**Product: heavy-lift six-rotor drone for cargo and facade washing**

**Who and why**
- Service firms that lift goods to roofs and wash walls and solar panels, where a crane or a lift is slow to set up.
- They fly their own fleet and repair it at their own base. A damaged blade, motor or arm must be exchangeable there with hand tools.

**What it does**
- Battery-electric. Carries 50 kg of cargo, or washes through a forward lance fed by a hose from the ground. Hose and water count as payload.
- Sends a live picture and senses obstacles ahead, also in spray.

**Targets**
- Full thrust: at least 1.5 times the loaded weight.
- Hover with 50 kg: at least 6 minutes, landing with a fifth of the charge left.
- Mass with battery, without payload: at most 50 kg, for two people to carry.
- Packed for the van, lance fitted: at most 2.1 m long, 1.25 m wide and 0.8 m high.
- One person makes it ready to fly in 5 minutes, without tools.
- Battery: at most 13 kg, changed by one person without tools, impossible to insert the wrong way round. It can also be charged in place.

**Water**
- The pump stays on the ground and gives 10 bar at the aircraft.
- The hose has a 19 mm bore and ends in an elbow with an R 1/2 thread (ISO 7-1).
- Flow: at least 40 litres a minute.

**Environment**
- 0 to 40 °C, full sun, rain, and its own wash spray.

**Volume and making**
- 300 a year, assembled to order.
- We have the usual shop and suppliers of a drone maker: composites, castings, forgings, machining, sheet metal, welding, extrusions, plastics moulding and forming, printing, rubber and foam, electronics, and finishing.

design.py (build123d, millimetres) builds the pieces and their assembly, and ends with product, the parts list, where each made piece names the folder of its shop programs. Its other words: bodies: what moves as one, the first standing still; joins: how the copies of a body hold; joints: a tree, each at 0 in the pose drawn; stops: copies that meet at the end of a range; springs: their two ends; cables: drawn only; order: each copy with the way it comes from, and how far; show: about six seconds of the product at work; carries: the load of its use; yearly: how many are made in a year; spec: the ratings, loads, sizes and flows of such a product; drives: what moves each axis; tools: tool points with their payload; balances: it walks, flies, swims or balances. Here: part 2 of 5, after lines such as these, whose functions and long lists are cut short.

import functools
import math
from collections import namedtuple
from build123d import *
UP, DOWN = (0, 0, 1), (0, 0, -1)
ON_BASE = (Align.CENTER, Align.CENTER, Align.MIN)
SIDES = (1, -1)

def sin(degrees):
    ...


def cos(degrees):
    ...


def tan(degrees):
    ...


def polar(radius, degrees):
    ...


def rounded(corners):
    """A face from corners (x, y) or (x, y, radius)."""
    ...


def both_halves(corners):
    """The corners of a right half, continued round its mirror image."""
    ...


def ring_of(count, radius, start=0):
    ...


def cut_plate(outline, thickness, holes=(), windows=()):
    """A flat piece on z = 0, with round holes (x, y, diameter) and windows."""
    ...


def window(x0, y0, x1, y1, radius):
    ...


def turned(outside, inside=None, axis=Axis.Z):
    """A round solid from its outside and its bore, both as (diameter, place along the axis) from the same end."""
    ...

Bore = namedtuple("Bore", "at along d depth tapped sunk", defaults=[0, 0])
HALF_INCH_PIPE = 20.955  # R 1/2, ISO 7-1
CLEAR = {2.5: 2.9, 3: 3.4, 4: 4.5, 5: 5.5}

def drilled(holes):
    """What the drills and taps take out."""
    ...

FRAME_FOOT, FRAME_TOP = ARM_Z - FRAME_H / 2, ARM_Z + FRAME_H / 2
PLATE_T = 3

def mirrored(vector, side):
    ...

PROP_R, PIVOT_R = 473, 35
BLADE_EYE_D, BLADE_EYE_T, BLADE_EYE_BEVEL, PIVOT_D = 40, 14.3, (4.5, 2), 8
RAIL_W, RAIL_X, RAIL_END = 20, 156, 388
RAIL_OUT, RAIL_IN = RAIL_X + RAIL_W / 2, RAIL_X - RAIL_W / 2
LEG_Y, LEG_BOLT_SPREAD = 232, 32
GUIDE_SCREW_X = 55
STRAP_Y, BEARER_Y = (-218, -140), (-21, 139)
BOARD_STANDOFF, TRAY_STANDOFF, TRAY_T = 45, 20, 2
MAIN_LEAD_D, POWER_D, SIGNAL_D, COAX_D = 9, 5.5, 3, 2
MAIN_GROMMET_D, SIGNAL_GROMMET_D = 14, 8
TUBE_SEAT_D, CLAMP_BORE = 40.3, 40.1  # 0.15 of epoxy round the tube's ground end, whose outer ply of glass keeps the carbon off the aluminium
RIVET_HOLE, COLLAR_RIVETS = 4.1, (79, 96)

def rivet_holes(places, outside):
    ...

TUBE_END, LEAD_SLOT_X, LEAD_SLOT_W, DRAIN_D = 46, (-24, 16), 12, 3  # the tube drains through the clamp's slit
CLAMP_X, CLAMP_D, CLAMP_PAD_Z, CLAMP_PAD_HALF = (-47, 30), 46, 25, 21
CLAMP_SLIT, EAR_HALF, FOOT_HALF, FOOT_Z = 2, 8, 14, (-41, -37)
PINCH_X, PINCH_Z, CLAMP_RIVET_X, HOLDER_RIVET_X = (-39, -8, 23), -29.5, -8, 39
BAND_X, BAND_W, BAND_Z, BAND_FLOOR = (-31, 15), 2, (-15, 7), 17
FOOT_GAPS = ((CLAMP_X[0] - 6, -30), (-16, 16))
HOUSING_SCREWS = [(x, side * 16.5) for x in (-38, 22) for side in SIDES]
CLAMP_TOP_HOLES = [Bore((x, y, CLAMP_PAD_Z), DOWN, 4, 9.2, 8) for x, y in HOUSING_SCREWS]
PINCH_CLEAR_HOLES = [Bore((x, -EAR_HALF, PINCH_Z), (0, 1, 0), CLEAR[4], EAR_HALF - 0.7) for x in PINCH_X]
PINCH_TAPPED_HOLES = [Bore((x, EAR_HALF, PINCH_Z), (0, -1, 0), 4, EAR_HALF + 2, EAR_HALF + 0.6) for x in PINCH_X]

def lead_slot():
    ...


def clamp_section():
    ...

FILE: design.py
def make_pod_clamp():
    with BuildPart() as clamp:
        extrude(Plane.YZ.offset(CLAMP_X[0]) * clamp_section(), CLAMP_X[1] - CLAMP_X[0], dir=(1, 0, 0))
        Box(-3 * CLAMP_X[0], CLAMP_SLIT, -2 * FOOT_Z[0], align=(Align.CENTER, Align.CENTER, Align.MAX), mode=Mode.SUBTRACT)
        extrude(lead_slot(), CLAMP_PAD_Z, dir=UP, mode=Mode.SUBTRACT)
        for side in SIDES:
            with BuildSketch(Plane.XZ.offset(side * BAND_FLOOR)):
                with Locations(*((x, sum(BAND_Z) / 2) for x in BAND_X)):
                    SlotCenterToCenter(BAND_Z[1] - BAND_Z[0], BAND_W, rotation=90)
            extrude(amount=side * CLAMP_D, mode=Mode.SUBTRACT)
            with BuildSketch(Plane.XZ.offset(side * EAR_HALF)):
                add([window(x0, FOOT_Z[0] - 1, x1, FOOT_Z[1] + 1, 0) for x0, x1 in FOOT_GAPS])
            extrude(amount=side * FOOT_HALF, mode=Mode.SUBTRACT)
        add(drilled(CLAMP_TOP_HOLES + PINCH_CLEAR_HOLES + PINCH_TAPPED_HOLES + rivet_holes([CLAMP_RIVET_X], CLAMP_D)), mode=Mode.SUBTRACT)
    return clamp.part


HOUSING_X, HOUSING_HALF, HOUSING_R, HOUSING_TOP = (-84, 47), 30, 5, 48
HOUSING_WALL, HOUSING_FLOOR, ROOM_R = 3, CLAMP_PAD_Z + 3, 4.2
LEDGE_Z, LEDGE_X = 34, (-72, 35)
FINS, FIN_PITCH, FIN_GROOVE_D, FIN_DEPTH = 16, 7.5, 6, 1.2
FIN_GROOVES = [(sum(HOUSING_X) / 2 + (k - (FINS - 1) / 2) * FIN_PITCH, side * (HOUSING_HALF - FIN_DEPTH + FIN_GROOVE_D / 2)) for side in SIDES for k in range(FINS)]
CARRIER_SCREWS = [(x, side * 24.2) for x in (-14, 14) for side in SIDES]
CAP_SCREWS = [(-69, side * 25.4) for side in SIDES]
CONTROLLER_SCREWS = [(-76.5, 0), (39.5, 0)]
BOSS_HALF, BOSS_Y = 5, 19.5
HOUSING_HOLES = [*(Bore((x, y, HOUSING_TOP), DOWN, 4, 12, 9) for x, y in CARRIER_SCREWS), *(Bore((x, y, HOUSING_TOP), DOWN, 3, 10, 8) for x, y in CAP_SCREWS),
                 *(Bore((x, y, LEDGE_Z), DOWN, 3, 7, 6) for x, y in CONTROLLER_SCREWS), *(Bore((x, y, HOUSING_FLOOR), DOWN, CLEAR[4], 4) for x, y in HOUSING_SCREWS)]


def housing_outline():
    return window(HOUSING_X[0], -HOUSING_HALF, HOUSING_X[1], HOUSING_HALF, HOUSING_R)


def housing_room(start, end):
    """The room between start and end, round the screw bosses."""
    wall = HOUSING_HALF - HOUSING_WALL
    edge = [(start, BOSS_Y, ROOM_R), (CAP_SCREWS[0][0] + BOSS_HALF, BOSS_Y, 3), (CAP_SCREWS[0][0] + BOSS_HALF, wall, ROOM_R)]
    for x in sorted({x for x, y in CARRIER_SCREWS}):
        edge += [(x - BOSS_HALF, wall, ROOM_R), (x - BOSS_HALF, BOSS_Y, 3), (x + BOSS_HALF, BOSS_Y, 3), (x + BOSS_HALF, wall, ROOM_R)]
    edge.append((end, wall, ROOM_R))
    return rounded([*((x, -y, r) for x, y, r in edge), *reversed(edge)])


def make_controller_housing():
    with BuildPart() as housing:
        extrude(Pos(0, 0, CLAMP_PAD_Z) * housing_outline(), HOUSING_TOP - CLAMP_PAD_Z)
        extrude(Pos(0, 0, LEDGE_Z) * housing_room(HOUSING_X[0] + HOUSING_WALL, HOUSING_X[1] - HOUSING_WALL), HOUSING_TOP, mode=Mode.SUBTRACT)
        extrude(Pos(0, 0, HOUSING_FLOOR) * housing_room(*LEDGE_X), HOUSING_TOP, mode=Mode.SUBTRACT)
        extrude(lead_slot(), HOUSING_TOP, dir=UP, mode=Mode.SUBTRACT)
        with Locations(*FIN_GROOVES):
            Cylinder(FIN_GROOVE_D / 2, HOUSING_TOP, align=ON_BASE, mode=Mode.SUBTRACT)
        add(drilled(HOUSING_HOLES), mode=Mode.SUBTRACT)
    return housing.part


# Lid, capacitor cap and stator carrier are bedded in non-setting flange sealant; the sealing flange of the motor's plug closes the lid's window.
LID_T, PHASE_X, PHASE_Y, PHASE_D = 2, -42.5, (-6, 0, 6), 3.5
PHASE_NOSE, PHASE_FLANGE, PHASE_FLOOR = (5.6, 19.6), (8, 23), 38
MOTOR_Z = HOUSING_TOP + LID_T
CAPACITOR_X, CAPACITOR_Y, CAPACITOR_D = -66, 8, 14
LID_HOLES = [*((x, y, CLEAR[4]) for x, y in CARRIER_SCREWS), *((x, y, CLEAR[3]) for x, y in CAP_SCREWS), (0, 0, 24)]


def lid_windows():
    reach = CAPACITOR_D / 2 + 1.5
    return [window(CAPACITOR_X - reach, -CAPACITOR_Y - reach, CAPACITOR_X + reach, CAPACITOR_Y + reach, 6), window(PHASE_X - 3, -10, PHASE_X + 3, 10, 2.5)]


def make_housing_lid():
    return cut_plate(housing_outline(), LID_T, LID_HOLES, lid_windows())


CAP_L, CAP_W, CAP_H, CAP_WALL, CAP_EAR_T, MOULD_DRAFT = 30, 44, 16, 2, 2.5, 1.5


def cap_room():
    with BuildPart() as room:
        with BuildSketch():
            RectangleRounded(CAP_L - 2 * CAP_WALL, CAP_W - 2 * CAP_WALL, 2.5)
        extrude(amount=CAP_H - CAP_WALL, taper=MOULD_DRAFT)
        fillet(room.edges().group_by(Axis.Z)[-1], 1)
    return room.part


def make_capacitor_cap():
    with BuildPart() as cap:
        with BuildSketch():
            RectangleRounded(CAP_L, CAP_W, 4.5)
        extrude(amount=CAP_H, taper=MOULD_DRAFT)
        fillet(cap.edges().group_by(Axis.Z)[-1], 2.5)
        with BuildSketch():
            RectangleRounded(16, 2 * HOUSING_HALF, 4)
        extrude(amount=CAP_EAR_T, taper=MOULD_DRAFT)
        add(cap_room(), mode=Mode.SUBTRACT)
        with Locations(*((0, y) for x, y in CAP_SCREWS)):
            Cylinder(CLEAR[3] / 2, CAP_EAR_T, align=ON_BASE, mode=Mode.SUBTRACT)
    return cap.part


# Outer-rotor motor 96 x 20 on two 6001 bearings. Two spacers of one length stand between their rings, so that neither the press nor the shaft's screw loads the balls.
BEARING_BORE, BEARING_D, BEARING_W, BEARING_RING_D = 12, 28, 8, 17.1
UPPER_BEARING_Z = 76
BEARING_TOP = UPPER_BEARING_Z + BEARING_W
STACK_Z, STATOR_BORE, STATOR_D, YOKE_D, SLOTS, POLES = (60, 80), 72, 96, 78, 36, 42
TOOTH_W, COIL_W, COIL_END = 3.6, 6.6, 3.5
BELL_D, BELL_BORE, BELL_Z, MAGNET_T = 104, 101, (54, 85), 2
CARRIER_D, CARRIER_HUB_D, CARRIER_RIM_BORE, CARRIER_WEB_Z, CARRIER_TOP, CARRIER_LIP_D = 76, 34, 66, 55, 86, 24
CARRIER_OUTSIDE = [(CARRIER_D - 1, MOTOR_Z), (CARRIER_D, MOTOR_Z + 0.5), (CARRIER_D, STACK_Z[0]), (STATOR_BORE - 0.05, STACK_Z[0]), (STATOR_BORE - 0.05, STACK_Z[1] - 0.7),
                   (STATOR_BORE - 1.45, STACK_Z[1]), (CARRIER_HUB_D, STACK_Z[1]), (CARRIER_HUB_D, CARRIER_TOP - 0.5), (CARRIER_HUB_D - 1, CARRIER_TOP)]
BEARING_SEAT_D = BEARING_D - 0.02
CARRIER_INSIDE = [(BEARING_SEAT_D + 1, MOTOR_Z), (BEARING_SEAT_D, MOTOR_Z + 0.5), (BEARING_SEAT_D, BEARING_TOP), (CARRIER_LIP_D, BEARING_TOP), (CARRIER_LIP_D, CARRIER_TOP)]
CARRIER_HOLES = [Bore((x, y, CARRIER_WEB_Z), DOWN, CLEAR[4], 6) for x, y in CARRIER_SCREWS]


def make_stator_carrier():
    with BuildPart() as carrier:
        add(turned(CARRIER_OUTSIDE, CARRIER_INSIDE))
        with BuildSketch(Plane.XY.offset(CARRIER_WEB_Z)):
            Circle(CARRIER_RIM_BORE / 2)
            Circle(CARRIER_HUB_D / 2, mode=Mode.SUBTRACT)
        extrude(amount=CARRIER_TOP, mode=Mode.SUBTRACT)
        add(drilled(CARRIER_HOLES), mode=Mode.SUBTRACT)
    return carrier.part


SPACER_L, SPACER_D = UPPER_BEARING_Z - MOTOR_Z - BEARING_W, BEARING_D - 0.1
SPACER_OUTSIDE = [(SPACER_D - 0.6, 0), (SPACER_D, 0.3), (SPACER_D, SPACER_L - 0.3), (SPACER_D - 0.6, SPACER_L)]
SPACER_INSIDE = [(CARRIER_LIP_D, 0), (CARRIER_LIP_D, SPACER_L)]


def make_bearing_spacer():
    return turned(SPACER_OUTSIDE, SPACER_INSIDE)


INNER_SPACER_D, INNER_SPACER_BORE = 16, BEARING_BORE + 0.2
INNER_SPACER_OUTSIDE = [(INNER_SPACER_D - 0.6, 0), (INNER_SPACER_D, 0.3), (INNER_SPACER_D, SPACER_L - 0.3), (INNER_SPACER_D - 0.6, SPACER_L)]


def make_inner_spacer():
    return turned(INNER_SPACER_OUTSIDE, [(INNER_SPACER_BORE, 0), (INNER_SPACER_BORE, SPACER_L)])


FLANGE_Z, FLANGE_D, SPIGOT_D, SPIGOT_TOP, SHOULDER_D = (87, 92), 38, 10, 101, 16
HUB_SCREWS = ring_of(4, 14, 45)
JOURNAL_D, JOURNAL_END = BEARING_BORE + 0.01, MOTOR_Z + 0.3  # it ends short, so that the washer clamps the inner rings
SHAFT_OUTSIDE = [(JOURNAL_D - 1, JOURNAL_END), (JOURNAL_D, JOURNAL_END + 0.5), (JOURNAL_D, BEARING_TOP), (SHOULDER_D, BEARING_TOP), (SHOULDER_D, FLANGE_Z[0]), (FLANGE_D, FLANGE_Z[0]),
                 (FLANGE_D, FLANGE_Z[1]), (SPIGOT_D - 0.04, FLANGE_Z[1]), (SPIGOT_D - 0.04, SPIGOT_TOP - 0.7), (SPIGOT_D - 1.44, SPIGOT_TOP)]
SHAFT_END_HOLE = Bore((0, 0, JOURNAL_END), UP, 5, 15, 12)
GUIDE_ROD_HOLE = Bore((0, 0, SPIGOT_TOP), DOWN, 5, 11, 8)  # for the rod that guides the bell down over the stator
SHAFT_FLANGE_HOLES = [Bore((x, y, FLANGE_Z[1]), DOWN, 4, 8, 6.6) for x, y in HUB_SCREWS]


def make_rotor_shaft():
    with BuildPart() as shaft:
        add(turned(SHAFT_OUTSIDE))
        add(drilled([SHAFT_END_HOLE, GUIDE_ROD_HOLE, *SHAFT_FLANGE_HOLES]), mode=Mode.SUBTRACT)
    return shaft.part


# The magnet ring is bonded on the cap's unbroken skirt on the bench; the bell is then trued, and balanced with putty under its crown.
HUB_Z, ROTOR_RIM_Z, ROTOR_SKIRT_Z, ROTOR_SEAT_D, ROTOR_CAP_BORE = 96, 91.5, 80.5, 44, 97.4
VENTS, VENT_D, VENT_R, VENT_Z = 18, 16, 54.8, (85.5, 88.5)
ROTOR_CAP_OUTSIDE = [(BELL_BORE - 1.05, ROTOR_SKIRT_Z), (BELL_BORE - 0.05, ROTOR_SKIRT_Z + 0.5), (BELL_BORE - 0.05, BELL_Z[1]), (BELL_D, BELL_Z[1]), (BELL_D, ROTOR_RIM_Z - 1), (BELL_D - 2, ROTOR_RIM_Z), (ROTOR_SEAT_D, HUB_Z)]
ROTOR_CAP_INSIDE = [(ROTOR_CAP_BORE, ROTOR_SKIRT_Z), (ROTOR_CAP_BORE, VENT_Z[1] + 0.5), (ROTOR_SEAT_D, FLANGE_Z[1]), (SPIGOT_D, FLANGE_Z[1]), (SPIGOT_D, HUB_Z)]
ROTOR_CAP_HOLES = [Bore((x, y, FLANGE_Z[1]), UP, CLEAR[4], 5) for x, y in HUB_SCREWS]


def make_rotor_cap():
    with BuildPart() as cap:
        add(turned(ROTOR_CAP_OUTSIDE, ROTOR_CAP_INSIDE))
        with Locations((0, 0, VENT_Z[0])), PolarLocations(VENT_R, VENTS):
            Cylinder(VENT_D / 2, VENT_Z[1] - VENT_Z[0], align=ON_BASE, mode=Mode.SUBTRACT)
        add(drilled(ROTOR_CAP_HOLES), mode=Mode.SUBTRACT)
    return cap.part


def make_stator_stack():
    with BuildPart() as stack:
        with BuildSketch(Plane.XY.offset(STACK_Z[0])):
            Circle(YOKE_D / 2)
            with PolarLocations((YOKE_D + STATOR_D) / 4, SLOTS):
                Rectangle((STATOR_D - YOKE_D) / 2 + 1, TOOTH_W)
            Circle(STATOR_D / 2, mode=Mode.INTERSECT)
            Circle(STATOR_BORE / 2, mode=Mode.SUBTRACT)
        extrude(amount=STACK_Z[1] - STACK_Z[0])
    return stack.part


def make_stator_winding():
    """A coil on each tooth, and the ring of wires that links them."""
    inner, outer, height = YOKE_D / 2 + 0.4, STATOR_D / 2 - 1.6, STACK_Z[1] - STACK_Z[0]
    with BuildPart() as coil:
        with BuildSketch(Plane.YZ.offset(inner)):
            with Locations((0, sum(STACK_Z) / 2)):
                RectangleRounded(COIL_W, height + 2 * COIL_END, 2)
                Rectangle(TOOTH_W, height, mode=Mode.SUBTRACT)
        extrude(amount=outer - inner)
    low = STACK_Z[0] - COIL_END
    with BuildPart() as winding:
        with PolarLocations(0, SLOTS):
            add(coil.part)
        add(turned([(2 * outer - 2, low - 1.5), (2 * outer - 2, low + 0.5)], [(2 * inner + 1, low - 1.5), (2 * inner + 1, low + 0.5)]))
    return winding.part


def make_phase_plug():
    """Moulded on under the winding; it goes into the controller's socket as the motor is set down."""
    with BuildPart() as plug:
        with BuildSketch(Plane.XY.offset(MOTOR_Z)):
            RectangleRounded(*PHASE_FLANGE, 3)
        extrude(amount=STACK_Z[0] - COIL_END - 1.5 - MOTOR_Z)
        with BuildSketch(Plane.XY.offset(MOTOR_Z)):
            RectangleRounded(*PHASE_NOSE, 2.4)
        extrude(amount=PHASE_FLOOR - MOTOR_Z)
        with Locations(*((0, y) for y in PHASE_Y)):
            Cylinder(PHASE_D / 2, STACK_Z[0], align=ON_BASE, mode=Mode.SUBTRACT)
    return plug.part


def make_magnet_ring():
    with BuildPart() as ring:
        add(turned([(BELL_D - 1, BELL_Z[0]), (BELL_D, BELL_Z[0] + 0.5), (BELL_D, BELL_Z[1])], [(BELL_BORE, BELL_Z[0]), (BELL_BORE, BELL_Z[1])]))
        with Locations((0, 0, STACK_Z[0])), PolarLocations(BELL_BORE / 2 - MAGNET_T, POLES):
            Box(MAGNET_T + 0.3, 6, STACK_Z[1] - STACK_Z[0], align=(Align.MIN, Align.CENTER, Align.MIN))
    return ring.part


HUB_T, HUB_WEB_T, HUB_WEB_HALF, HUB_D, HUB_END_D = 10, 7, 19, 40, 32
LINK_T, LINK_END_D, LINK_WAIST, LINK_RIB, BLADE_WASHER_T = 4, 28, 16, (52, 10, 3), 1
PIVOT_SEAT, PIVOT_THREAD_L = 4, 7  # each pivot's shoulder stands in a close seat, which takes the pull off its thread
# Lift bears solidly on link and screw head; under the blade a wave spring presses with 25 N, and a shim sets its gap
PIVOT_L, WAVE_D, WAVE_T, WAVE_H, SHIM_T = 21 + PIVOT_SEAT, (8.2, 14), 0.15, 0.6, 0.1
SEAT_Z = HUB_Z + HUB_T + WAVE_H + SHIM_T
BLADE_Z = SEAT_Z + BLADE_WASHER_T + BLADE_EYE_T / 2
LINK_Z = BLADE_Z + BLADE_EYE_T / 2 + BLADE_WASHER_T
HUB_HOLES = [*(Bore((x, y, HUB_WEB_T), DOWN, CLEAR[4], HUB_WEB_T + 1) for x, y in HUB_SCREWS), *(Bore((side * PIVOT_R, 0, HUB_T), DOWN, 6, HUB_T + 4, HUB_T + 2) for side in SIDES)]
LINK_HOLES = [(side * PIVOT_R, 0, PIVOT_D) for side in SIDES]  # reamed, so that the link takes half of each blade's pull


def dog_bone(end_d, waist, middle_d=0):
    with BuildSketch() as outline:
        Rectangle(2 * PIVOT_R, waist)
        with Locations((PIVOT_R, 0), (-PIVOT_R, 0)):
            Circle(end_d / 2)
        if middle_d:
            Circle(middle_d / 2)
        fillet([v for v in outline.vertices() if abs(abs(v.Y) - waist / 2) < 0.01], 6)
    return outline.face()


def make_propeller_hub():
    with BuildPart() as hub:
        extrude(dog_bone(HUB_END_D, HUB_END_D - 4, HUB_D), HUB_T, dir=UP)
        with Locations((0, 0, HUB_WEB_T)):
            Box(2 * HUB_WEB_HALF, 2 * HUB_D, HUB_T, align=ON_BASE, mode=Mode.SUBTRACT)
        Cylinder(SPIGOT_D / 2, HUB_T, align=ON_BASE, mode=Mode.SUBTRACT)
        with Locations(*((side * PIVOT_R, 0, HUB_T - PIVOT_SEAT) for side in SIDES)):
            Cylinder(PIVOT_D / 2, PIVOT_SEAT, align=ON_BASE, mode=Mode.SUBTRACT)
        add(drilled(HUB_HOLES), mode=Mode.SUBTRACT)
    return hub.part


def link_rib():
    long, wide, high = LINK_RIB
    return window(-long / 2, -wide / 2, long / 2, wide / 2, 2)


def make_hub_link():
    with BuildPart() as link:
        add(cut_plate(dog_bone(LINK_END_D, LINK_WAIST), LINK_T, LINK_HOLES))
        extrude(Pos(0, 0, LINK_T) * link_rib(), LINK_RIB[2], dir=UP)
    return link.part


def make_wave_spring():
    """Three waves, at their working height."""
    rise = (WAVE_H - WAVE_T) / 2
    rims = [Edge.make_spline([(*polar(d / 2, turn), rise + rise * cos(3 * turn)) for turn in range(0, 360, 10)], periodic=True) for d in WAVE_D]
    with BuildPart() as spring:
        extrude(Face.make_surface_from_curves(*rims), amount=WAVE_T, dir=UP)
    return spring.part


# An arm's leads and its lamp's end in one plug, which goes into the controller from below.
POD_PLUG_X, POD_PLUG_Z, POD_PLUG, POD_PLUG_NOSE = -3, (22.5, 28.5, 40.5), (30, 10), (28, 8)


def make_pod_plug():
    foot, shoulder, tip = POD_PLUG_Z
    with BuildPart() as plug:
        for size, top in ((POD_PLUG, shoulder), (POD_PLUG_NOSE, tip)):
            with BuildSketch(Plane.XY.offset(foot)):
                SlotOverall(*size)
            extrude(amount=top - foot)
    return plug.part


def make_speed_controller():
    """The potted board with its transistors, capacitors and two sockets; two heat spreaders under the transistors stand in paste on the housing's floor."""
    with BuildPart() as controller:
        add(cut_plate(window(-80, -18, 43, 18, 4), 1.6, [(x, y, 3.2) for x, y in CONTROLLER_SCREWS]))
        with Locations((-4, 0, 1.6)), GridLocations(11.5, 25, 6, 2):
            Box(10, 10, 4, align=ON_BASE)
        with Locations(*((-8, side * 12, HOUSING_FLOOR - LEDGE_Z) for side in SIDES)):
            Box(50, 12, LEDGE_Z - HOUSING_FLOOR, align=ON_BASE)
        with Locations(*((CAPACITOR_X, side * CAPACITOR_Y, 1.6) for side in SIDES)):
            Cylinder(CAPACITOR_D / 2, 25, align=ON_BASE)
        foot, shoulder, tip = (z - LEDGE_Z for z in POD_PLUG_Z)
        for size, top, mode in ((POD_PLUG, tip + 1.5, Mode.ADD), (POD_PLUG_NOSE, tip, Mode.SUBTRACT)):
            with BuildSketch(Plane((POD_PLUG_X, 0, shoulder))):
                SlotOverall(*size)
            extrude(amount=top - shoulder, mode=mode)
        for size, radius, start, mode in ((PHASE_FLANGE, 3, 1.6, Mode.ADD), (PHASE_NOSE, 2.4, PHASE_FLOOR - LEDGE_Z, Mode.SUBTRACT)):
            with BuildSketch(Plane((PHASE_X, 0, start))):
                RectangleRounded(*size, radius)
            extrude(amount=HOUSING_TOP - 0.5 - LEDGE_Z - start, mode=mode)
    return controller.part


# ---------------------------------------------------------------- tip lamp; z runs out along the arm, -y is down
HOLDER_L, HOLDER_DEPTH, HOLDER_LEAD_D = 22, TUBE_END - CLAMP_X[1], 10
LENS_SCREW_R = 18
LENS_SCREWS = ring_of(4, LENS_SCREW_R, 45)
# A flat gasket lies in a recess of the holder's face, and is squeezed by a fifth when the lens's rim lands round it
HOLDER_FLANGE_D, RECESS_D, LAMP_GASKET_D, LAMP_GASKET_T = 49, 47, (26, 46.6), 1
RECESS_Z = HOLDER_L - 0.8 * LAMP_GASKET_T
HOLDER_OUTSIDE = [(CLAMP_D - 1, 0), (CLAMP_D, 0.5), (CLAMP_D, HOLDER_L - 4.5), (HOLDER_FLANGE_D, HOLDER_L - 3), (HOLDER_FLANGE_D, HOLDER_L)]
HOLDER_INSIDE = [(TUBE_SEAT_D + 1, 0), (TUBE_SEAT_D, 0.5), (TUBE_SEAT_D, HOLDER_DEPTH), (HOLDER_LEAD_D, HOLDER_DEPTH), (HOLDER_LEAD_D, RECESS_Z), (RECESS_D, RECESS_Z), (RECESS_D, HOLDER_L)]
HOLDER_HOLES = [*(Bore((x, y, RECESS_Z), DOWN, 2.5, 7.2, 6.2) for x, y in LENS_SCREWS),
                *(Bore((side * CLAMP_D / 2, 0, HOLDER_RIVET_X - CLAMP_X[1]), (-side, 0, 0), RIVET_HOLE, 6) for side in SIDES)]


def make_lamp_holder():
    with BuildPart() as holder:
        add(turned(HOLDER_OUTSIDE, HOLDER_INSIDE))
        add(drilled(HOLDER_HOLES), mode=Mode.SUBTRACT)
    return holder.part


LAMP_GASKET_HOLES = [(0, 0, LAMP_GASKET_D[0]), *((x, y, CLEAR[3]) for x, y in LENS_SCREWS)]


def lamp_gasket_outline():
    return Face(Wire.make_circle(LAMP_GASKET_D[1] / 2))


def make_lamp_gasket():
    return cut_plate(lamp_gasket_outline(), LAMP_GASKET_T, LAMP_GASKET_HOLES)


LENS_D, LENS_H, LENS_WALL, LENS_SEAT_T, LENS_NOTCH_W = 48, 23, 2, 3, 6.4
HOOD_W, HOOD_DROP, HOOD_H = 17, 41, 13
LAMP_BOARD_D, LAMP_BOARD_T = 24, 1.6


def lens_body(inset=0):
    """The lens as a solid; with inset, the rooms inside it. The dome's wall runs all round the lamp; the hood is cored out on its own, outside the seal."""
    hood_top = -LENS_D / 2 - 0.5 if inset else 0
    with BuildPart() as dome:
        Cone(LENS_D / 2 - inset, LENS_D / 2 - inset - (LENS_H - inset) * tan(4), LENS_H - inset, align=ON_BASE)
        fillet(dome.edges().group_by(Axis.Z)[-1], 9 - inset)
    with BuildPart() as hood:
        with BuildSketch():
            with Locations((0, hood_top)):
                RectangleRounded(HOOD_W - 2 * inset, HOOD_DROP - inset + hood_top, 6 - inset, align=(Align.CENTER, Align.MAX))
        extrude(amount=HOOD_H - inset)
        draft(hood.faces().sort_by(Axis.Z)[1:-1], Plane.XY, MOULD_DRAFT)
        fillet(hood.edges().group_by(Axis.Z)[-1], 3 - inset)
    with BuildPart() as notch:
        with BuildSketch(Plane.XY.offset(0 if inset else LENS_SEAT_T)):
            with Locations((LENS_SCREW_R + 10, 0)):
                SlotCenterToCenter(20, LENS_NOTCH_W + 2 * inset)
        extrude(amount=LENS_H, taper=-MOULD_DRAFT)
    with BuildPart() as body:
        add([dome.part, hood.part])
        with PolarLocations(0, 4, 45):
            add(notch.part, mode=Mode.SUBTRACT)
    return body.part


def make_lamp_lens():
    with BuildPart() as lens:
        add(lens_body())
        add(lens_body(LENS_WALL), mode=Mode.SUBTRACT)
        with Locations(*LENS_SCREWS):
            Cylinder(CLEAR[2.5] / 2, LENS_SEAT_T, align=ON_BASE, mode=Mode.SUBTRACT)
    return lens.part


def make_lamp_board():
    with BuildPart() as board:
        Cylinder(LAMP_BOARD_D / 2, LAMP_BOARD_T, align=ON_BASE)
    return board.part


# ---------------------------------------------------------------- landing gear
LEG_D, LEG_WALL, LEG_BEND_R = 25, 1.5, 50
FOOT_D, FOOT_Y = 36, (226, 340)
LEG_SEAT_Z = FRAME_FOOT - PLATE_T
LEG_SOCKET_D, LEG_SOCKET_L, LEG_FLANGE_T, LEG_SOCKET_FLOOR, LEG_BOLT_DROP = 32, 40, 6, 3, 22
LEG_KNEE, LEG_TOE = Vector(RAIL_X, LEG_Y, 412), Vector(264, 424, FOOT_D / 2)
SKID_HALF = [Vector(RAIL_X, LEG_Y, LEG_SEAT_Z - LEG_SOCKET_FLOOR), LEG_KNEE, LEG_TOE, Vector(LEG_TOE.X, 190, LEG_TOE.Z), Vector(238, 120, 113)]
SKID_PATH = [*SKID_HALF, *(Vector(p.X, -p.Y, p.Z) for p in reversed(SKID_HALF))]
LEG_UP = (LEG_KNEE - LEG_TOE).normalized()
TEE_Z = 232
TEE_AT = LEG_TOE + LEG_UP * ((TEE_Z - LEG_TOE.Z) / LEG_UP.Z)
BRACE_UP = Vector(0, LEG_UP.Y, LEG_UP.Z).normalized()  # both front legs and their brace lie in one plane
BRACE_OUT = Vector(0, BRACE_UP.Z, -BRACE_UP.Y)
BRACE_ANGLE = math.degrees(math.asin(-LEG_UP.X))
BRACE_D, BRACE_WALL, BRACE_BEND_X, BRACE_BEND_R = 16, 2, 125, 96
BRACE_MIDDLE = Vector(0, TEE_AT.Y, TEE_AT.Z) - BRACE_UP * ((TEE_AT.X - BRACE_BEND_X) * tan(BRACE_ANGLE))
BRACE_IN = (BRACE_MIDDLE + Vector(BRACE_BEND_X, 0, 0) - TEE_AT).normalized()
TEE_L, TEE_REACH, TEE_WALL, TEE_GAP, TEE_BOLT_X, TEE_BOSS_D = 28, 50, 3, 0.4, 34, 11
BRACE_HALF = [TEE_AT + BRACE_IN * (LEG_D / 2 + 1), BRACE_MIDDLE + Vector(BRACE_BEND_X, 0, 0)]
BRACE_PATH = [*BRACE_HALF, *(mirrored(p, -1) for p in reversed(BRACE_HALF))]
# The cradle is of hardened and tempered chromoly tube, which yields at 700 MPa. With 50 kg its rails carry 72 MPa at rest, and 370 to 400 in a landing at 0.5 m/s,
# to which the controller holds the descent
CRADLE_X, CRADLE_WALL = 76, 3
RADAR_X, RADAR_SCREWS_X, BRACKET_BOLT_X = 26, (8, 44), -30


def cross_hole(middle, way, d, outside):
    return Bore(middle - way * (outside / 2), way, d, outside + 1)


SKID_HOLES = [hole for end in SIDES for hole in (
    cross_hole(Vector(RAIL_X, end * LEG_Y, LEG_SEAT_Z - LEG_BOLT_DROP), Vector(-1, 0, 0), CLEAR[5], LEG_D),
    cross_hole(Vector(TEE_AT.X, end * TEE_AT.Y, TEE_AT.Z), Vector(0, -end * BRACE_OUT.Y, -BRACE_OUT.Z), CLEAR[4], LEG_D))]

BRACE_HOLES = [*(cross_hole(mirrored(TEE_AT + BRACE_IN * TEE_BOLT_X, side), -BRACE_OUT, CLEAR[4], BRACE_D) for side in SIDES),
               *(cross_hole(BRACE_MIDDLE + Vector(x, 0, 0), Vector(0, -1, 0), CLEAR[4], BRACE_D) for x in (*RADAR_SCREWS_X, BRACKET_BOLT_X)),
               *(Bore(BRACE_MIDDLE + Vector(side * CRADLE_X, -BRACE_D / 2, 0), Vector(0, 1, 0), 3, 4) for side in SIDES)]  # the last two vent the welds


def bent_tube(path, d, wall, radius, holes):
    with BuildPart() as tube:
        with BuildLine():
            FilletPolyline(*path, radius=radius)
        with BuildSketch(Plane(path[0], z_dir=path[1] - path[0])):
            Circle(d / 2)
            Circle(d / 2 - wall, mode=Mode.SUBTRACT)
        sweep()
        add(drilled(holes), mode=Mode.SUBTRACT)
    return tube.part


def make_skid():
    return bent_tube(SKID_PATH, LEG_D, LEG_WALL, LEG_BEND_R, SKID_HOLES)


def make_cross_brace():
    return bent_tube(BRACE_PATH, BRACE_D, BRACE_WALL, BRACE_BEND_R, BRACE_HOLES)


CRADLE_HALF = BRACE_MIDDLE.Y - 3


def make_cradle_rail():
    with BuildPart() as rail:
        add(turned([(BRACE_D, -CRADLE_HALF), (BRACE_D, CRADLE_HALF)], [(BRACE_D - 2 * CRADLE_WALL, -CRADLE_HALF), (BRACE_D - 2 * CRADLE_WALL, CRADLE_HALF)], Axis.X))
        with Locations(*((end * BRACE_MIDDLE.Y, 0) for end in SIDES)):
            Cylinder(BRACE_D / 2, 2 * BRACE_D, mode=Mode.SUBTRACT)
    return rail.part


def make_foot_sleeve():
    length = FOOT_Y[1] - FOOT_Y[0]
    return turned([(FOOT_D, 0), (FOOT_D, length)], [(LEG_D, 0), (LEG_D, length)])


LEG_SOCKET_HOLES = [Bore((0, side * LEG_BOLT_SPREAD, -LEG_FLANGE_T), UP, CLEAR[5], LEG_FLANGE_T + 1) for side in SIDES]
LEG_CROSS_HOLE = cross_hole(Vector(0, 0, -LEG_BOLT_DROP), Vector(-1, 0, 0), CLEAR[5], LEG_SOCKET_D)
LEG_SEAT_D = LEG_D + 0.2


def leg_flange():
    x, y = LEG_SOCKET_D / 2 + 0.5, LEG_BOLT_SPREAD + 9
    return window(-x, -y, x, y, 14)


def make_leg_socket():
    with BuildPart() as socket:
        extrude(leg_flange(), LEG_FLANGE_T, dir=DOWN)
        with BuildSketch():
            Circle(LEG_SOCKET_D / 2)
        extrude(amount=-LEG_SOCKET_L)
        with BuildSketch(Plane.XY.offset(-LEG_SOCKET_FLOOR)):
            Circle(LEG_SEAT_D / 2)
        extrude(amount=-LEG_SOCKET_L, mode=Mode.SUBTRACT)
        add(drilled([*LEG_SOCKET_HOLES, LEG_CROSS_HOLE]), mode=Mode.SUBTRACT)
    return socket.part


# Half of a tee clamp: the leg lies along y, the brace along x, and the halves meet on z = 0.
TEE_BOSSES = [(0, LEG_D / 2 + TEE_WALL + 1), (TEE_BOLT_X, BRACE_D / 2 + TEE_WALL + 1)]  # x, height


def tee_body(wall, past=0):
    with BuildPart() as body:
        Cylinder(LEG_D / 2 + wall, TEE_L + 2 * past, rotation=(90, 0, 0))
        Cylinder(BRACE_D / 2 + wall, TEE_REACH + past, rotation=(0, 90, 0), align=ON_BASE)
    return body.part


def make_tee_half():
    with BuildPart() as half:
        add(tee_body(TEE_WALL))
        for x, height in TEE_BOSSES:
            with Locations((x, 0)):
                Cone(TEE_BOSS_D / 2 + height * tan(3), TEE_BOSS_D / 2, height, align=ON_BASE)
        add(tee_body(0, 1), mode=Mode.SUBTRACT)
        with Locations(*((x, 0) for x, height in TEE_BOSSES)):
            Cylinder(CLEAR[4] / 2, LEG_D, align=ON_BASE, mode=Mode.SUBTRACT)
        split(bisect_by=Plane.XY.offset(TEE_GAP))
    return half.part


# ---------------------------------------------------------------- payload plate and lance
PAYLOAD_D, PAYLOAD_Y, PAYLOAD_Z = 232, 72, BRACE_MIDDLE.Z + BRACE_D / 2
SADDLE_Y, SADDLE_L, SADDLE_HALF, SADDLE_H, SADDLE_SCREW_X, SADDLE_GAP = 60, 20, 18, 19, 13, 0.2
SADDLE_SLOT = BRACE_D + 0.4  # room for the rail's coat
SADDLES = [(side * CRADLE_X, end * SADDLE_Y) for side in SIDES for end in SIDES]
SADDLE_HOLES = [Bore((side * SADDLE_SCREW_X, 0, -SADDLE_GAP), DOWN, 4, 13, 10) for side in SIDES]
LANCE_Z, LANCE_D, LANCE_BORE, LANCE_Y = 166, 28, 25, (155, 1098)
WATER_D, PORT_THREAD, PORT_L, SEAL_T = 12, 20, 13, 1.5
ELBOW_HALF, ELBOW_Y, ELBOW_FOOT = 15, (-17, 33), 133
ELBOW_SCREWS = [(side * 9, y) for side in SIDES for y in (-10, 26)]
ELBOW_TOP_HOLES = [Bore((x, y, PAYLOAD_Z), DOWN, 4, 14, 11) for x, y in ELBOW_SCREWS]
ELBOW_IN_HOLES = [Bore((0, 0, ELBOW_FOOT), UP, WATER_D + 2, LANCE_Z - ELBOW_FOOT + 8), Bore((0, 0, ELBOW_FOOT), UP, PORT_THREAD, PORT_L + 4, PORT_L + 1)]
ELBOW_OUT_HOLES = [Bore((0, ELBOW_Y[1], LANCE_Z), (0, -1, 0), WATER_D, ELBOW_Y[1]), Bore((0, ELBOW_Y[1], LANCE_Z), (0, -1, 0), PORT_THREAD, PORT_L + 4, PORT_L + 1)]
# The rear saddles are one yoke from rail to rail. The hose's support grip hangs on an eye bolt under it, along the shank, so that its weight is off the barbs:
# 88 kg at full thrust, of a rated 230
YOKE_W, YOKE_H, YOKE_HALF = 25, 20, CRADLE_X + SADDLE_HALF
HOSE_EYE_HOLE = Bore((0, 0, -SADDLE_GAP), DOWN, 10, YOKE_H + 5, YOKE_H + 3)
YOKE_HOLES = [hole._replace(at=(side * CRADLE_X + hole.at[0], *hole.at[1:])) for side in SIDES for hole in SADDLE_HOLES]
PAYLOAD_MOUNTS = ring_of(8, 105, 22.5)  # four inside the rails and four outside, each with room for a nut
PAYLOAD_HOLES = [*((x + side * SADDLE_SCREW_X, y, CLEAR[4]) for x, y in SADDLES for side in SIDES), *((x, y, CLEAR[4]) for x, y in ELBOW_SCREWS), *((x, y, CLEAR[5]) for x, y in PAYLOAD_MOUNTS)]


def payload_outline():
    return Face(Wire.make_circle(PAYLOAD_D / 2))


def make_payload_plate():
    return cut_plate(payload_outline(), PLATE_T, PAYLOAD_HOLES)


def saddle_section():
    with BuildSketch() as section:
        add(rounded(both_halves([(SADDLE_HALF, -SADDLE_H - 1, 4), (SADDLE_HALF, -SADDLE_GAP, 0.5)])))
        SlotOverall(2 * BRACE_D, SADDLE_SLOT, rotation=90, mode=Mode.SUBTRACT)
    return section.face()


def make_saddle():
    with BuildPart() as saddle:
        extrude(Plane.XZ * saddle_section(), SADDLE_L / 2, both=True)
        add(drilled(SADDLE_HOLES), mode=Mode.SUBTRACT)
    return saddle.part


def make_hose_yoke():
    with BuildPart() as yoke:
        with Locations((0, 0, -SADDLE_GAP - YOKE_H)):
            Box(2 * YOKE_HALF, YOKE_W, YOKE_H, align=ON_BASE)
        with Locations(*((side * CRADLE_X, 0, -BRACE_D) for side in SIDES)):
            Box(SADDLE_SLOT, YOKE_W, BRACE_D, align=ON_BASE, mode=Mode.SUBTRACT)
        add(drilled([*YOKE_HOLES, HOSE_EYE_HOLE]), mode=Mode.SUBTRACT)
    return yoke.part


def make_elbow_block():
    with BuildPart() as block:
        with Locations((0, sum(ELBOW_Y) / 2, ELBOW_FOOT)):
            Box(2 * ELBOW_HALF, ELBOW_Y[1] - ELBOW_Y[0], PAYLOAD_Z - ELBOW_FOOT, align=ON_BASE)
        add(drilled([*ELBOW_TOP_HOLES, *ELBOW_IN_HOLES, *ELBOW_OUT_HOLES]), mode=Mode.SUBTRACT)
    return block.part


# Fittings: z = 0 is the shoulder behind an M20 x 1.5 stud.
STUD_RELIEF = 3.5
STUD = [(PORT_THREAD - 2, -PORT_L), (PORT_THREAD, 1 - PORT_L), (PORT_THREAD, -STUD_RELIEF), (17.7, -STUD_RELIEF), (17.7, 0)]
FERRULE_D, LANCE_SEAT_D, LANCE_GRIP = 34, LANCE_D + 0.3, 36
LINER_D, LINER_BORE, LINER_SEAT_D, LINER_GRIP = 16, 13.6, 16.2, 15  # a plastic pipe inside carries the water, so that the carbon and its bonds stay dry
LINER_L = LANCE_Y[1] - LANCE_Y[0] + 2 * LINER_GRIP
UNION_Y = PAYLOAD_Y + ELBOW_Y[1] + SEAL_T
UNION_SEAT = LANCE_Y[0] - UNION_Y
UNION_OUTSIDE = [*STUD, (26, 0), (26, UNION_SEAT - 9), (FERRULE_D, UNION_SEAT - 5), (FERRULE_D, UNION_SEAT + LANCE_GRIP - 1), (FERRULE_D - 2, UNION_SEAT + LANCE_GRIP)]
UNION_INSIDE = [(WATER_D, -PORT_L), (WATER_D, UNION_SEAT - LINER_GRIP), (LINER_SEAT_D, UNION_SEAT - LINER_GRIP), (LINER_SEAT_D, UNION_SEAT - 1), (LINER_SEAT_D + 2, UNION_SEAT),
                (LANCE_SEAT_D, UNION_SEAT), (LANCE_SEAT_D, UNION_SEAT + LANCE_GRIP - 0.5), (LANCE_SEAT_D + 1, UNION_SEAT + LANCE_GRIP)]
INLET_L = 58  # a hose elbow in its end turns the hose aft, 45 clear of the ground
INLET_OUTSIDE = [*STUD, (26, 0), (26, 30), (FERRULE_D, 34), (FERRULE_D, INLET_L - 1), (FERRULE_D - 2, INLET_L)]
INLET_INSIDE = [(WATER_D, -PORT_L), (WATER_D, INLET_L)]
INLET_PORT = Bore((0, 0, INLET_L), DOWN, HALF_INCH_PIPE, 20, 17)  # Rp 1/2
NOZZLE_L, ORIFICE_D = 72, 5.5  # 54 litres a minute at 10 bar, and 47 to 51 after the losses; pump and valve stay on the ground
NOZZLE_OUTSIDE = [*STUD, (26, 0), (26, 18), (24, 19), (20, 19), (15, 60), (19, 63), (19, NOZZLE_L - 1), (17, NOZZLE_L)]
NOZZLE_INSIDE = [(10, -PORT_L), (10, 40), (ORIFICE_D, 41.5), (ORIFICE_D, NOZZLE_L - 3), (11, NOZZLE_L)]
COUPLING_L = 76  # from the tube's end
COUPLING_OUTSIDE = [(FERRULE_D - 2, -LANCE_GRIP), (FERRULE_D, 1 - LANCE_GRIP), (FERRULE_D, 6), (30, 10), (30, 34), (FERRULE_D, 38), (FERRULE_D, COUPLING_L - 1), (FERRULE_D - 2, COUPLING_L)]
COUPLING_INSIDE = [(LANCE_SEAT_D + 1, -LANCE_GRIP), (LANCE_SEAT_D, 0.5 - LANCE_GRIP), (LANCE_SEAT_D, 0),
                   (LINER_SEAT_D + 2, 0), (LINER_SEAT_D, 1), (LINER_SEAT_D, LINER_GRIP), (WATER_D, LINER_GRIP), (WATER_D, COUPLING_L)]
COUPLING_PORT = Bore((0, 0, COUPLING_L), DOWN, PORT_THREAD, PORT_L + 5, PORT_L + 2)
GRIP_SLOTS, GRIP_SLOT_D, GRIP_SLOT_DEPTH, GRIP_SLOT_Z = 4, 20, 2, (47, 65)
GRIP_SLOT_R = (FERRULE_D + GRIP_SLOT_D) / 2 - GRIP_SLOT_DEPTH


FLATS_W, STUD_FLATS, COUPLING_FLATS = 12, (22, 10), (27, 22)  # for a spanner: across flats, and their middle


def fitting(outside, inside, flats=STUD_FLATS):
    across, middle = flats
    with BuildPart() as body:
        add(turned(outside, inside))
        with Locations(*((side * (across + FERRULE_D) / 2, 0, middle) for side in SIDES)):
            Box(FERRULE_D, FERRULE_D, FLATS_W, mode=Mode.SUBTRACT)
    return body.part


def make_lance_union():
    return fitting(UNION_OUTSIDE, UNION_INSIDE)


def make_inlet_pipe():
    with BuildPart() as pipe:
        add(fitting(INLET_OUTSIDE, INLET_INSIDE))
        add(drilled([INLET_PORT]), mode=Mode.SUBTRACT)
    return pipe.part


def make_nozzle():
    return fitting(NOZZLE_OUTSIDE, NOZZLE_INSIDE)


def make_nozzle_coupling():
    with BuildPart() as coupling:
        add(fitting(COUPLING_OUTSIDE, COUPLING_INSIDE, COUPLING_FLATS))
        add(drilled([COUPLING_PORT]), mode=Mode.SUBTRACT)
        with Locations((0, 0, GRIP_SLOT_Z[0])), PolarLocations(GRIP_SLOT_R, GRIP_SLOTS):
            Cylinder(GRIP_SLOT_D / 2, GRIP_SLOT_Z[1] - GRIP_SLOT_Z[0], align=ON_BASE, mode=Mode.SUBTRACT)
    return coupling.part


# The bracket stands against the front brace; its origin is on the lance's axis.
BRACKET_T, GROMMET_HOLE = 2, 35
BRACKET_Y, BRACKET_RISE = BRACE_MIDDLE.Y + BRACE_D / 2, BRACE_MIDDLE.Z - LANCE_Z
RADAR_SIZE, RADAR_RISE, RADAR_LEAD_RISE = (60, 64, 26), 5, 20
BRACKET_HOLES = [(0, 0, GROMMET_HOLE), *((x, BRACKET_RISE, CLEAR[4]) for x in (*RADAR_SCREWS_X, BRACKET_BOLT_X)), (RADAR_X, BRACKET_RISE + RADAR_LEAD_RISE, 8)]


def bracket_outline():
    top = BRACKET_RISE + RADAR_LEAD_RISE + 10
    return rounded([(-25, -25, 18), (25, -25, 18), (54, BRACKET_RISE - 10, 8), (54, top, 5), (0, top, 5), (0, BRACKET_RISE + 9, 5), (-40, BRACKET_RISE + 9, 5), (-40, BRACKET_RISE - 10, 8)])


def make_lance_bracket():
    return cut_plate(bracket_outline(), BRACKET_T, BRACKET_HOLES)


# ---------------------------------------------------------------- battery; x and y from its middle
BATTERY_Y, BATTERY_L, BATTERY_W = -179, 190, 112
BATTERY_FOOT, SHELL_Z, BATTERY_TOP, BATTERY_SKIN = 336, (354, 602), 628, 3
SHELL_HALF, PILLAR_W, PANEL_SINK, RIBS, RIB_GROOVE = (BATTERY_L / 2, BATTERY_W / 2), 20, 1, 12, (2, 0.6)  # base and lid lap the shell's ends all round, bedded in non-setting sealant
# The room's sides have lands, which guide the cells' shoes, and a channel for gap filler between them. The screw ports in its corners leave the stack 10% to swell
ROOM_HALF, CHANNEL_HALF, PORT_CORNER = (90.3, 50.9), (57, 52), (86.5, 47.5)
ROOM_QUARTER = [(ROOM_HALF[0], PORT_CORNER[1]), PORT_CORNER, (PORT_CORNER[0], ROOM_HALF[1]), (CHANNEL_HALF[0], ROOM_HALF[1]), CHANNEL_HALF]
SHELL_ROOM = both_halves([*((x, -y) for x, y in reversed(ROOM_QUARTER)), *ROOM_QUARTER])
KEY_X, KEY_W, KEY_OUT = -30, 6, 3  # a rib on the front runs in a slot of its guide, so that the pack goes in one way only
CASE_SCREWS = [(sx * 89.8, sy * 50.8) for sx in SIDES for sy in SIDES]
SHELL_HOLES = [Bore((x, y, z), way, 3, 13, 10.5) for x, y in CASE_SCREWS for z, way in zip(SHELL_Z, (UP, DOWN))]
CASE_BOSS_D, CASE_WELL_D, CASE_DRAFT = 9.2, 6, 1
BASE_RECESS_H, BASE_RECESS_DEPTH = 10, 0.6  # between the base's corner feet
HANDLE_X, HANDLE_RISE, HANDLE_W, HANDLE_T, HANDLE_FOOT = 73, 40, 20, 11, (22, 8)
LEAD_Z, CHARGE_LEAD_Y, CHARGE_LEAD_D, BUTTON_AT = 613.5, 12, 14, (-30, 36)
MAIN_LEADS_X, DATA_LEAD_X, PACK_VENT_X = (62, 44), 26, -44  # in the lid's front wall
LUG_W, LUG_OUT, LUG_TOP, LUG_LEAD_IN = 32, 7, SHELL_Z[1] + 3.6, 1.5


def shell_outline():
    (x, y), (groove_w, groove_d) = SHELL_HALF, RIB_GROOVE
    panel, pitch = x - PILLAR_W, 2 * (x - PILLAR_W) / RIBS
    face = [(x, y - 2), (x - 2, y), (panel + 1, y), (panel, y - PANEL_SINK)]
    for k in range(1, RIBS):
        middle = panel - k * pitch
        face += [(middle + groove_w / 2, y - PANEL_SINK), (middle, y - PANEL_SINK - groove_d), (middle - groove_w / 2, y - PANEL_SINK)]
    face += [(-px, py) for px, py in reversed(face[:4])]
    key = [(KEY_X + KEY_W / 2, y - PANEL_SINK), (KEY_X + KEY_W / 2, y + KEY_OUT), (KEY_X - KEY_W / 2, y + KEY_OUT), (KEY_X - KEY_W / 2, y - PANEL_SINK)]
    return [*(p for p in face if p[0] > KEY_X), *key, *(p for p in face if p[0] < KEY_X), *((-px, -py) for px, py in face)]


def make_battery_shell():
    with BuildPart() as shell:
        with BuildSketch(Plane.XY.offset(SHELL_Z[0])):
            Polygon(*shell_outline(), align=None)
            Polygon(*SHELL_ROOM, align=None, mode=Mode.SUBTRACT)
        extrude(amount=SHELL_Z[1] - SHELL_Z[0])
        add(drilled(SHELL_HOLES), mode=Mode.SUBTRACT)
    return shell.part


def case_room(seat, end):
    """The room inside a tray that reaches from the shell's end at seat to its own outside at end."""
    depth, way = abs(end - seat) - BATTERY_SKIN, Plane((0, 0, seat), x_dir=(1, 0, 0), z_dir=(0, 0, end - seat))
    with BuildPart() as room:
        with BuildSketch(way) as plan:
            Rectangle(BATTERY_L - 2 * BATTERY_SKIN, BATTERY_W - 2 * BATTERY_SKIN)
            with Locations(*CASE_SCREWS):
                Circle(CASE_BOSS_D / 2, mode=Mode.SUBTRACT)
            fillet(plan.vertices(), 1.2)
        extrude(amount=depth, taper=CASE_DRAFT)
        fillet(room.edges().group_by(Axis.Z)[-1 if end > seat else 0], 0.7)
    return room.part


def case_end(seat, end):
    height, way = abs(end - seat), Plane((0, 0, seat), x_dir=(1, 0, 0), z_dir=(0, 0, end - seat))
    with BuildPart() as tray:
        with BuildSketch(way):
            RectangleRounded(BATTERY_L, BATTERY_W, 5)
        extrude(amount=height, taper=CASE_DRAFT)
        fillet(tray.edges().group_by(Axis.Z)[-1 if end > seat else 0], 1)
        add(case_room(seat, end), mode=Mode.SUBTRACT)
        with Locations(way), Locations(*CASE_SCREWS):
            add(turned([(CLEAR[3], 0), (CLEAR[3], BATTERY_SKIN), (CASE_WELL_D, BATTERY_SKIN), (CASE_WELL_D + 2 * (height - BATTERY_SKIN) * tan(CASE_DRAFT), height)]), mode=Mode.SUBTRACT)
    return tray.part


def make_battery_base():
    top = BATTERY_FOOT + BASE_RECESS_H
    with BuildPart() as base:
        add(case_end(SHELL_Z[0], BATTERY_FOOT))
        floor = BATTERY_W / 2 - (SHELL_Z[0] - top) * tan(CASE_DRAFT) - BASE_RECESS_DEPTH
        for side in SIDES:
            recess = window(PILLAR_W - BATTERY_L / 2, side * floor, BATTERY_L / 2 - PILLAR_W, side * BATTERY_W, 0)
            extrude(Pos(0, 0, top) * recess, BASE_RECESS_H, dir=DOWN, taper=-CASE_DRAFT, mode=Mode.SUBTRACT)
    return base.part


CHARGE_GROMMET_D, PACK_VENT_D = 18, 18
LEAD_LEAN = (LEAD_Z - SHELL_Z[1]) * tan(CASE_DRAFT)  # the leads' holes are drilled square to the lid's walls
LID_FRONT = [*(("Main grommet", x, MAIN_GROMMET_D) for x in MAIN_LEADS_X), ("Data grommet", DATA_LEAD_X, SIGNAL_GROMMET_D), ("Pack vent", PACK_VENT_X, PACK_VENT_D)]
LEAD_HOLES = [*(Bore((x, BATTERY_W / 2 - LEAD_LEAN, LEAD_Z), (0, -cos(CASE_DRAFT), -sin(CASE_DRAFT)), d, 5) for name, x, d in LID_FRONT),
              Bore((BATTERY_L / 2 - LEAD_LEAN, CHARGE_LEAD_Y, LEAD_Z), (-cos(CASE_DRAFT), 0, -sin(CASE_DRAFT)), CHARGE_GROMMET_D, 5)]


def lid_lug():
    with BuildPart() as lug:
        with BuildSketch(Plane.XY.offset(SHELL_Z[1])):
            add(window(-LUG_W / 2, BATTERY_W / 2 - 2, LUG_W / 2, BATTERY_W / 2 + LUG_OUT, 1))
        extrude(amount=LUG_TOP - SHELL_Z[1], taper=CASE_DRAFT)
    return lug.part


def moulded_battery_lid():
    tip, seat = BATTERY_W / 2 + LUG_OUT, SHELL_Z[1]
    with BuildPart() as lid:
        add([case_end(seat, BATTERY_TOP), lid_lug()])
        with BuildSketch(Plane.YZ):
            Polygon((tip - LUG_LEAD_IN, seat), (tip, seat), (tip, seat + LUG_LEAD_IN), align=None)
        extrude(amount=LUG_W, both=True, mode=Mode.SUBTRACT)
        add(drilled([*(Bore((side * HANDLE_X, 0, BATTERY_TOP), DOWN, CLEAR[5], BATTERY_SKIN) for side in SIDES), Bore((*BUTTON_AT, BATTERY_TOP), DOWN, 12.2, BATTERY_SKIN),
                     *(Bore((x, y, BATTERY_TOP), DOWN, CLEAR[3], BATTERY_SKIN) for x, y in MANAGER_POSTS)]), mode=Mode.SUBTRACT)
    return lid.part


def make_battery_lid():
    with BuildPart() as lid:
        add(moulded_battery_lid())
        add(drilled(LEAD_HOLES), mode=Mode.SUBTRACT)
    return lid.part


def make_battery_handle():
    (foot_l, foot_t), toe = HANDLE_FOOT, HANDLE_X + HANDLE_FOOT[0] / 2
    heel = HANDLE_X - foot_l / 2
    with BuildPart() as handle:
        with BuildSketch(Plane.XZ):
            with BuildLine():
                Polyline((heel - 6, 0), (toe, 0), (toe, foot_t), (heel + 5, foot_t), (heel + 5, foot_t + 5))
                ThreePointArc((heel + 5, foot_t + 5), (0, HANDLE_RISE), (-heel - 5, foot_t + 5))
                Polyline((-heel - 5, foot_t + 5), (-heel - 5, foot_t), (-toe, foot_t), (-toe, 0), (6 - heel, 0))
                ThreePointArc((6 - heel, 0), (0, HANDLE_RISE - HANDLE_T), (heel - 6, 0))
            make_face()
        extrude(amount=HANDLE_W / 2, both=True)
        fillet(handle.edges().filter_by(GeomType.CIRCLE), 3)
        add(drilled([Bore((side * HANDLE_X, 0, foot_t), DOWN, CLEAR[5], foot_t) for side in SIDES]), mode=Mode.SUBTRACT)
    return handle.part


CELLS, CELL_SIZE, FLOOR_GAP = 18, (8.6, 100, 229), 4
CELLS_TOP = BATTERY_FOOT + BATTERY_SKIN + FLOOR_GAP + CELL_SIZE[2]


def make_cell_stack():
    thick, wide, high = CELL_SIZE
    with BuildPart() as stack:
        with BuildSketch(Plane.XY.offset(CELLS_TOP - high)):
            Rectangle(CELLS * thick - 4, wide - 4)
            with GridLocations(thick, 1, CELLS, 1):
                RectangleRounded(thick - 0.2, wide, 2)
        extrude(amount=high)
    return stack.part


# A shoe of insulating film wraps each end of the stack and its two long corners, and carries a soft foam pad. So clad, the stack drops into the shell with 0.4 of play at the sides and 0.5 at the ends;
# the cells take that up on their first charge, and the pads then give as they swell. Foam pads, squeezed by a third, hold the cells above and below
END_PAD, FLOOR_PAD = (90, 225, 12), (150, 44, 6)
STACK_HALF, SHOE_T, SHOE_R, SHOE_REACH = CELLS * CELL_SIZE[0] / 2 - 0.1, 0.5, 2, 20
CELLS_MIDDLE = CELLS_TOP - CELL_SIZE[2] / 2
FLOOR_PAD_Y = 26


def pad_outline(size):
    return window(-size[0] / 2, -size[1] / 2, size[0] / 2, size[1] / 2, 5)


def make_end_pad():
    return cut_plate(pad_outline(END_PAD), END_PAD[2])


def make_floor_pad():
    return cut_plate(pad_outline(FLOOR_PAD), FLOOR_PAD[2])


def make_cell_shoe():
    """Its origin is the middle of the stack's end face; z points away from the cells."""
    half = CELL_SIZE[1] / 2
    with BuildPart() as shoe:
        with BuildSketch(Plane.XZ):
            add(rounded(both_halves([(half + SHOE_T, -SHOE_REACH), (half + SHOE_T, SHOE_T, SHOE_R + SHOE_T)])))
            add(rounded(both_halves([(half, -SHOE_REACH), (half, 0, SHOE_R)])), mode=Mode.SUBTRACT)
        extrude(amount=CELL_SIZE[2] / 2, both=True)
    return shoe.part


def make_gap_filler():
    """Soft silicone of 3.5 W/m K, run into a channel through a flat lance once cells and management board are in; both channels lead 90 W/K into the shell"""
    half, floor = CHANNEL_HALF
    with BuildPart() as filler:
        extrude(Pos(0, 0, SHELL_Z[0]) * window(-half, CELL_SIZE[1] / 2, half, floor, 0), MANAGER_TOP - SHELL_Z[0], dir=UP)
    return filler.part


# The management board is set on the cells, whose leads come up through it and are clamped above the shell's rim.
# The lid goes on last, and is screwed to four standoffs on the board
MANAGER_FOOT, MANAGER_T = CELLS_TOP + FLOOR_GAP, 8
MANAGER_TOP, MANAGER_POST_TOP = MANAGER_FOOT + MANAGER_T, BATTERY_TOP - BATTERY_SKIN - TRAY_STANDOFF
CHARGE_TERMINAL_X, TERMINAL_Y, TERMINAL_W, TERMINAL_TOP = 60, 34, 14, LEAD_Z + 5
CELL_LEADS = [(MAIN_LEAD_D, "red", 66, -30), (MAIN_LEAD_D, "black", -66, -30), (5, "white", 0, -42)]  # diameter, colour, place; the last is the balance lead
MANAGER_POSTS = [(sx * 48, sy * 18) for sx in SIDES for sy in SIDES]
MANAGER_HOLES = [Bore((x, y, MANAGER_POST_TOP), DOWN, 3, 8, 8) for x, y in MANAGER_POSTS]


def make_management_board():
    """The board on its heat spreader, with its switching transistors, four tapped posts and the terminals of the leads."""
    with BuildPart() as board:
        with Locations((0, 0, MANAGER_FOOT)):
            Box(150, CELL_SIZE[1], MANAGER_T, align=ON_BASE)
        with Locations((0, 0, MANAGER_TOP)):
            with GridLocations(13, 16, 6, 3):
                Box(10, 12, 4.5, align=ON_BASE)
            with Locations(*MANAGER_POSTS):
                Cylinder(3.5, MANAGER_POST_TOP - MANAGER_TOP, align=ON_BASE)
            with Locations(*((x, TERMINAL_Y) for x in (*MAIN_LEADS_X, DATA_LEAD_X)), (CHARGE_TERMINAL_X, CHARGE_LEAD_Y), *(lead[2:] for lead in CELL_LEADS)):
                Box(TERMINAL_W, TERMINAL_W, TERMINAL_TOP - MANAGER_TOP, align=ON_BASE)
        add(drilled([*MANAGER_HOLES, *(Bore((x, y, MANAGER_FOOT), UP, d + 0.5, LEAD_Z - MANAGER_FOOT) for d, colour, x, y in CELL_LEADS)]), mode=Mode.SUBTRACT)
    return board.part


STRAP_T, STRAP_W, STRAP_R = 5, 20, 9
STRAP_X, STRAP_TOP_X = BATTERY_L / 2 + STRAP_R, BATTERY_L / 2 + 0.7  # the lower bends centre the pack, and the upper ones steady it
STRAP_HOLES = [Bore((side * RAIL_X, 0, FRAME_TOP + STRAP_T), DOWN, CLEAR[4], STRAP_T) for side in SIDES]
STRAP_FOOT_HOLE = Bore((0, 0, BATTERY_FOOT - STRAP_T), UP, 4, STRAP_T + 3, STRAP_T + 1.5)


def make_battery_strap():
    outer, inner = STRAP_R + STRAP_T, STRAP_R
    half = [(STRAP_X + STRAP_T, BATTERY_FOOT - STRAP_T, outer), (STRAP_TOP_X + STRAP_T, FRAME_TOP, inner), (RAIL_OUT, FRAME_TOP, 0), (RAIL_OUT, FRAME_TOP + STRAP_T, 0),
            (STRAP_TOP_X, FRAME_TOP + STRAP_T, outer), (STRAP_X, BATTERY_FOOT, inner)]
    with BuildPart() as strap:
        extrude(Plane.XZ * rounded(both_halves(half)), STRAP_W / 2, both=True)
        add(drilled([*STRAP_HOLES, STRAP_FOOT_HOLE]), mode=Mode.SUBTRACT)
    return strap.part


# A bar under both straps; its turned-up ends lead the pack's foot home, and hold it fore and aft
STOP_T, STOP_BEND_R, STOP_SLOPE, STOP_RAMP = 4, 7, 60, 24
STOP_Z = BATTERY_FOOT - STRAP_T - STOP_T / 2
STOP_KNEE = BATTERY_W / 2 - STRAP_T / tan(STOP_SLOPE) + STOP_T / 2 * tan(STOP_SLOPE / 2)
STOP_HALF = [Vector(0, STOP_KNEE + STOP_RAMP * cos(STOP_SLOPE), STOP_Z + STOP_RAMP * sin(STOP_SLOPE)), Vector(0, STOP_KNEE, STOP_Z)]
STOP_PATH = [*STOP_HALF, *(Vector(0, -p.Y, p.Z) for p in reversed(STOP_HALF))]
STOP_HOLES = [Bore((0, y - BATTERY_Y, STOP_Z - STOP_T / 2), UP, CLEAR[4], STOP_T) for y in STRAP_Y]


def make_foot_stop():
    with BuildPart() as stop:
        with BuildLine():
            FilletPolyline(*STOP_PATH, radius=STOP_BEND_R)
        with BuildSketch(Plane(STOP_PATH[0], x_dir=(1, 0, 0), z_dir=STOP_PATH[1] - STOP_PATH[0])):
            Rectangle(STRAP_W, STOP_T)
        sweep()
        add(drilled(STOP_HOLES), mode=Mode.SUBTRACT)
    return stop.part


GUIDE_L, GUIDE_SPAN, GUIDE_T, GUIDE_BEVEL, GUIDE_SEAT, GUIDE_WELL_D = 176, (-36, 24), 9.6, 5, 4, 9  # the span is below and above its screws
GUIDE_SECTION = [(GUIDE_SPAN[1], 0), (GUIDE_SPAN[1], GUIDE_T - GUIDE_BEVEL), (GUIDE_SPAN[1] - GUIDE_BEVEL, GUIDE_T),
                 (GUIDE_SPAN[0] + GUIDE_BEVEL, GUIDE_T), (GUIDE_SPAN[0], GUIDE_T - GUIDE_BEVEL), (GUIDE_SPAN[0], 0)]
KEYWAY_W, KEYWAY_DEPTH = KEY_W + 4, KEY_OUT + 1


def make_battery_guide():
    with BuildPart() as guide:
        with BuildSketch(Plane.YZ):
            Polygon(*GUIDE_SECTION, align=None)
        extrude(amount=GUIDE_L / 2, both=True)
        with Locations(*((side * GUIDE_SCREW_X, 0, GUIDE_T) for side in SIDES)):
            CounterBoreHole(CLEAR[4] / 2, GUIDE_WELL_D / 2, GUIDE_T - GUIDE_SEAT)
    return guide.part
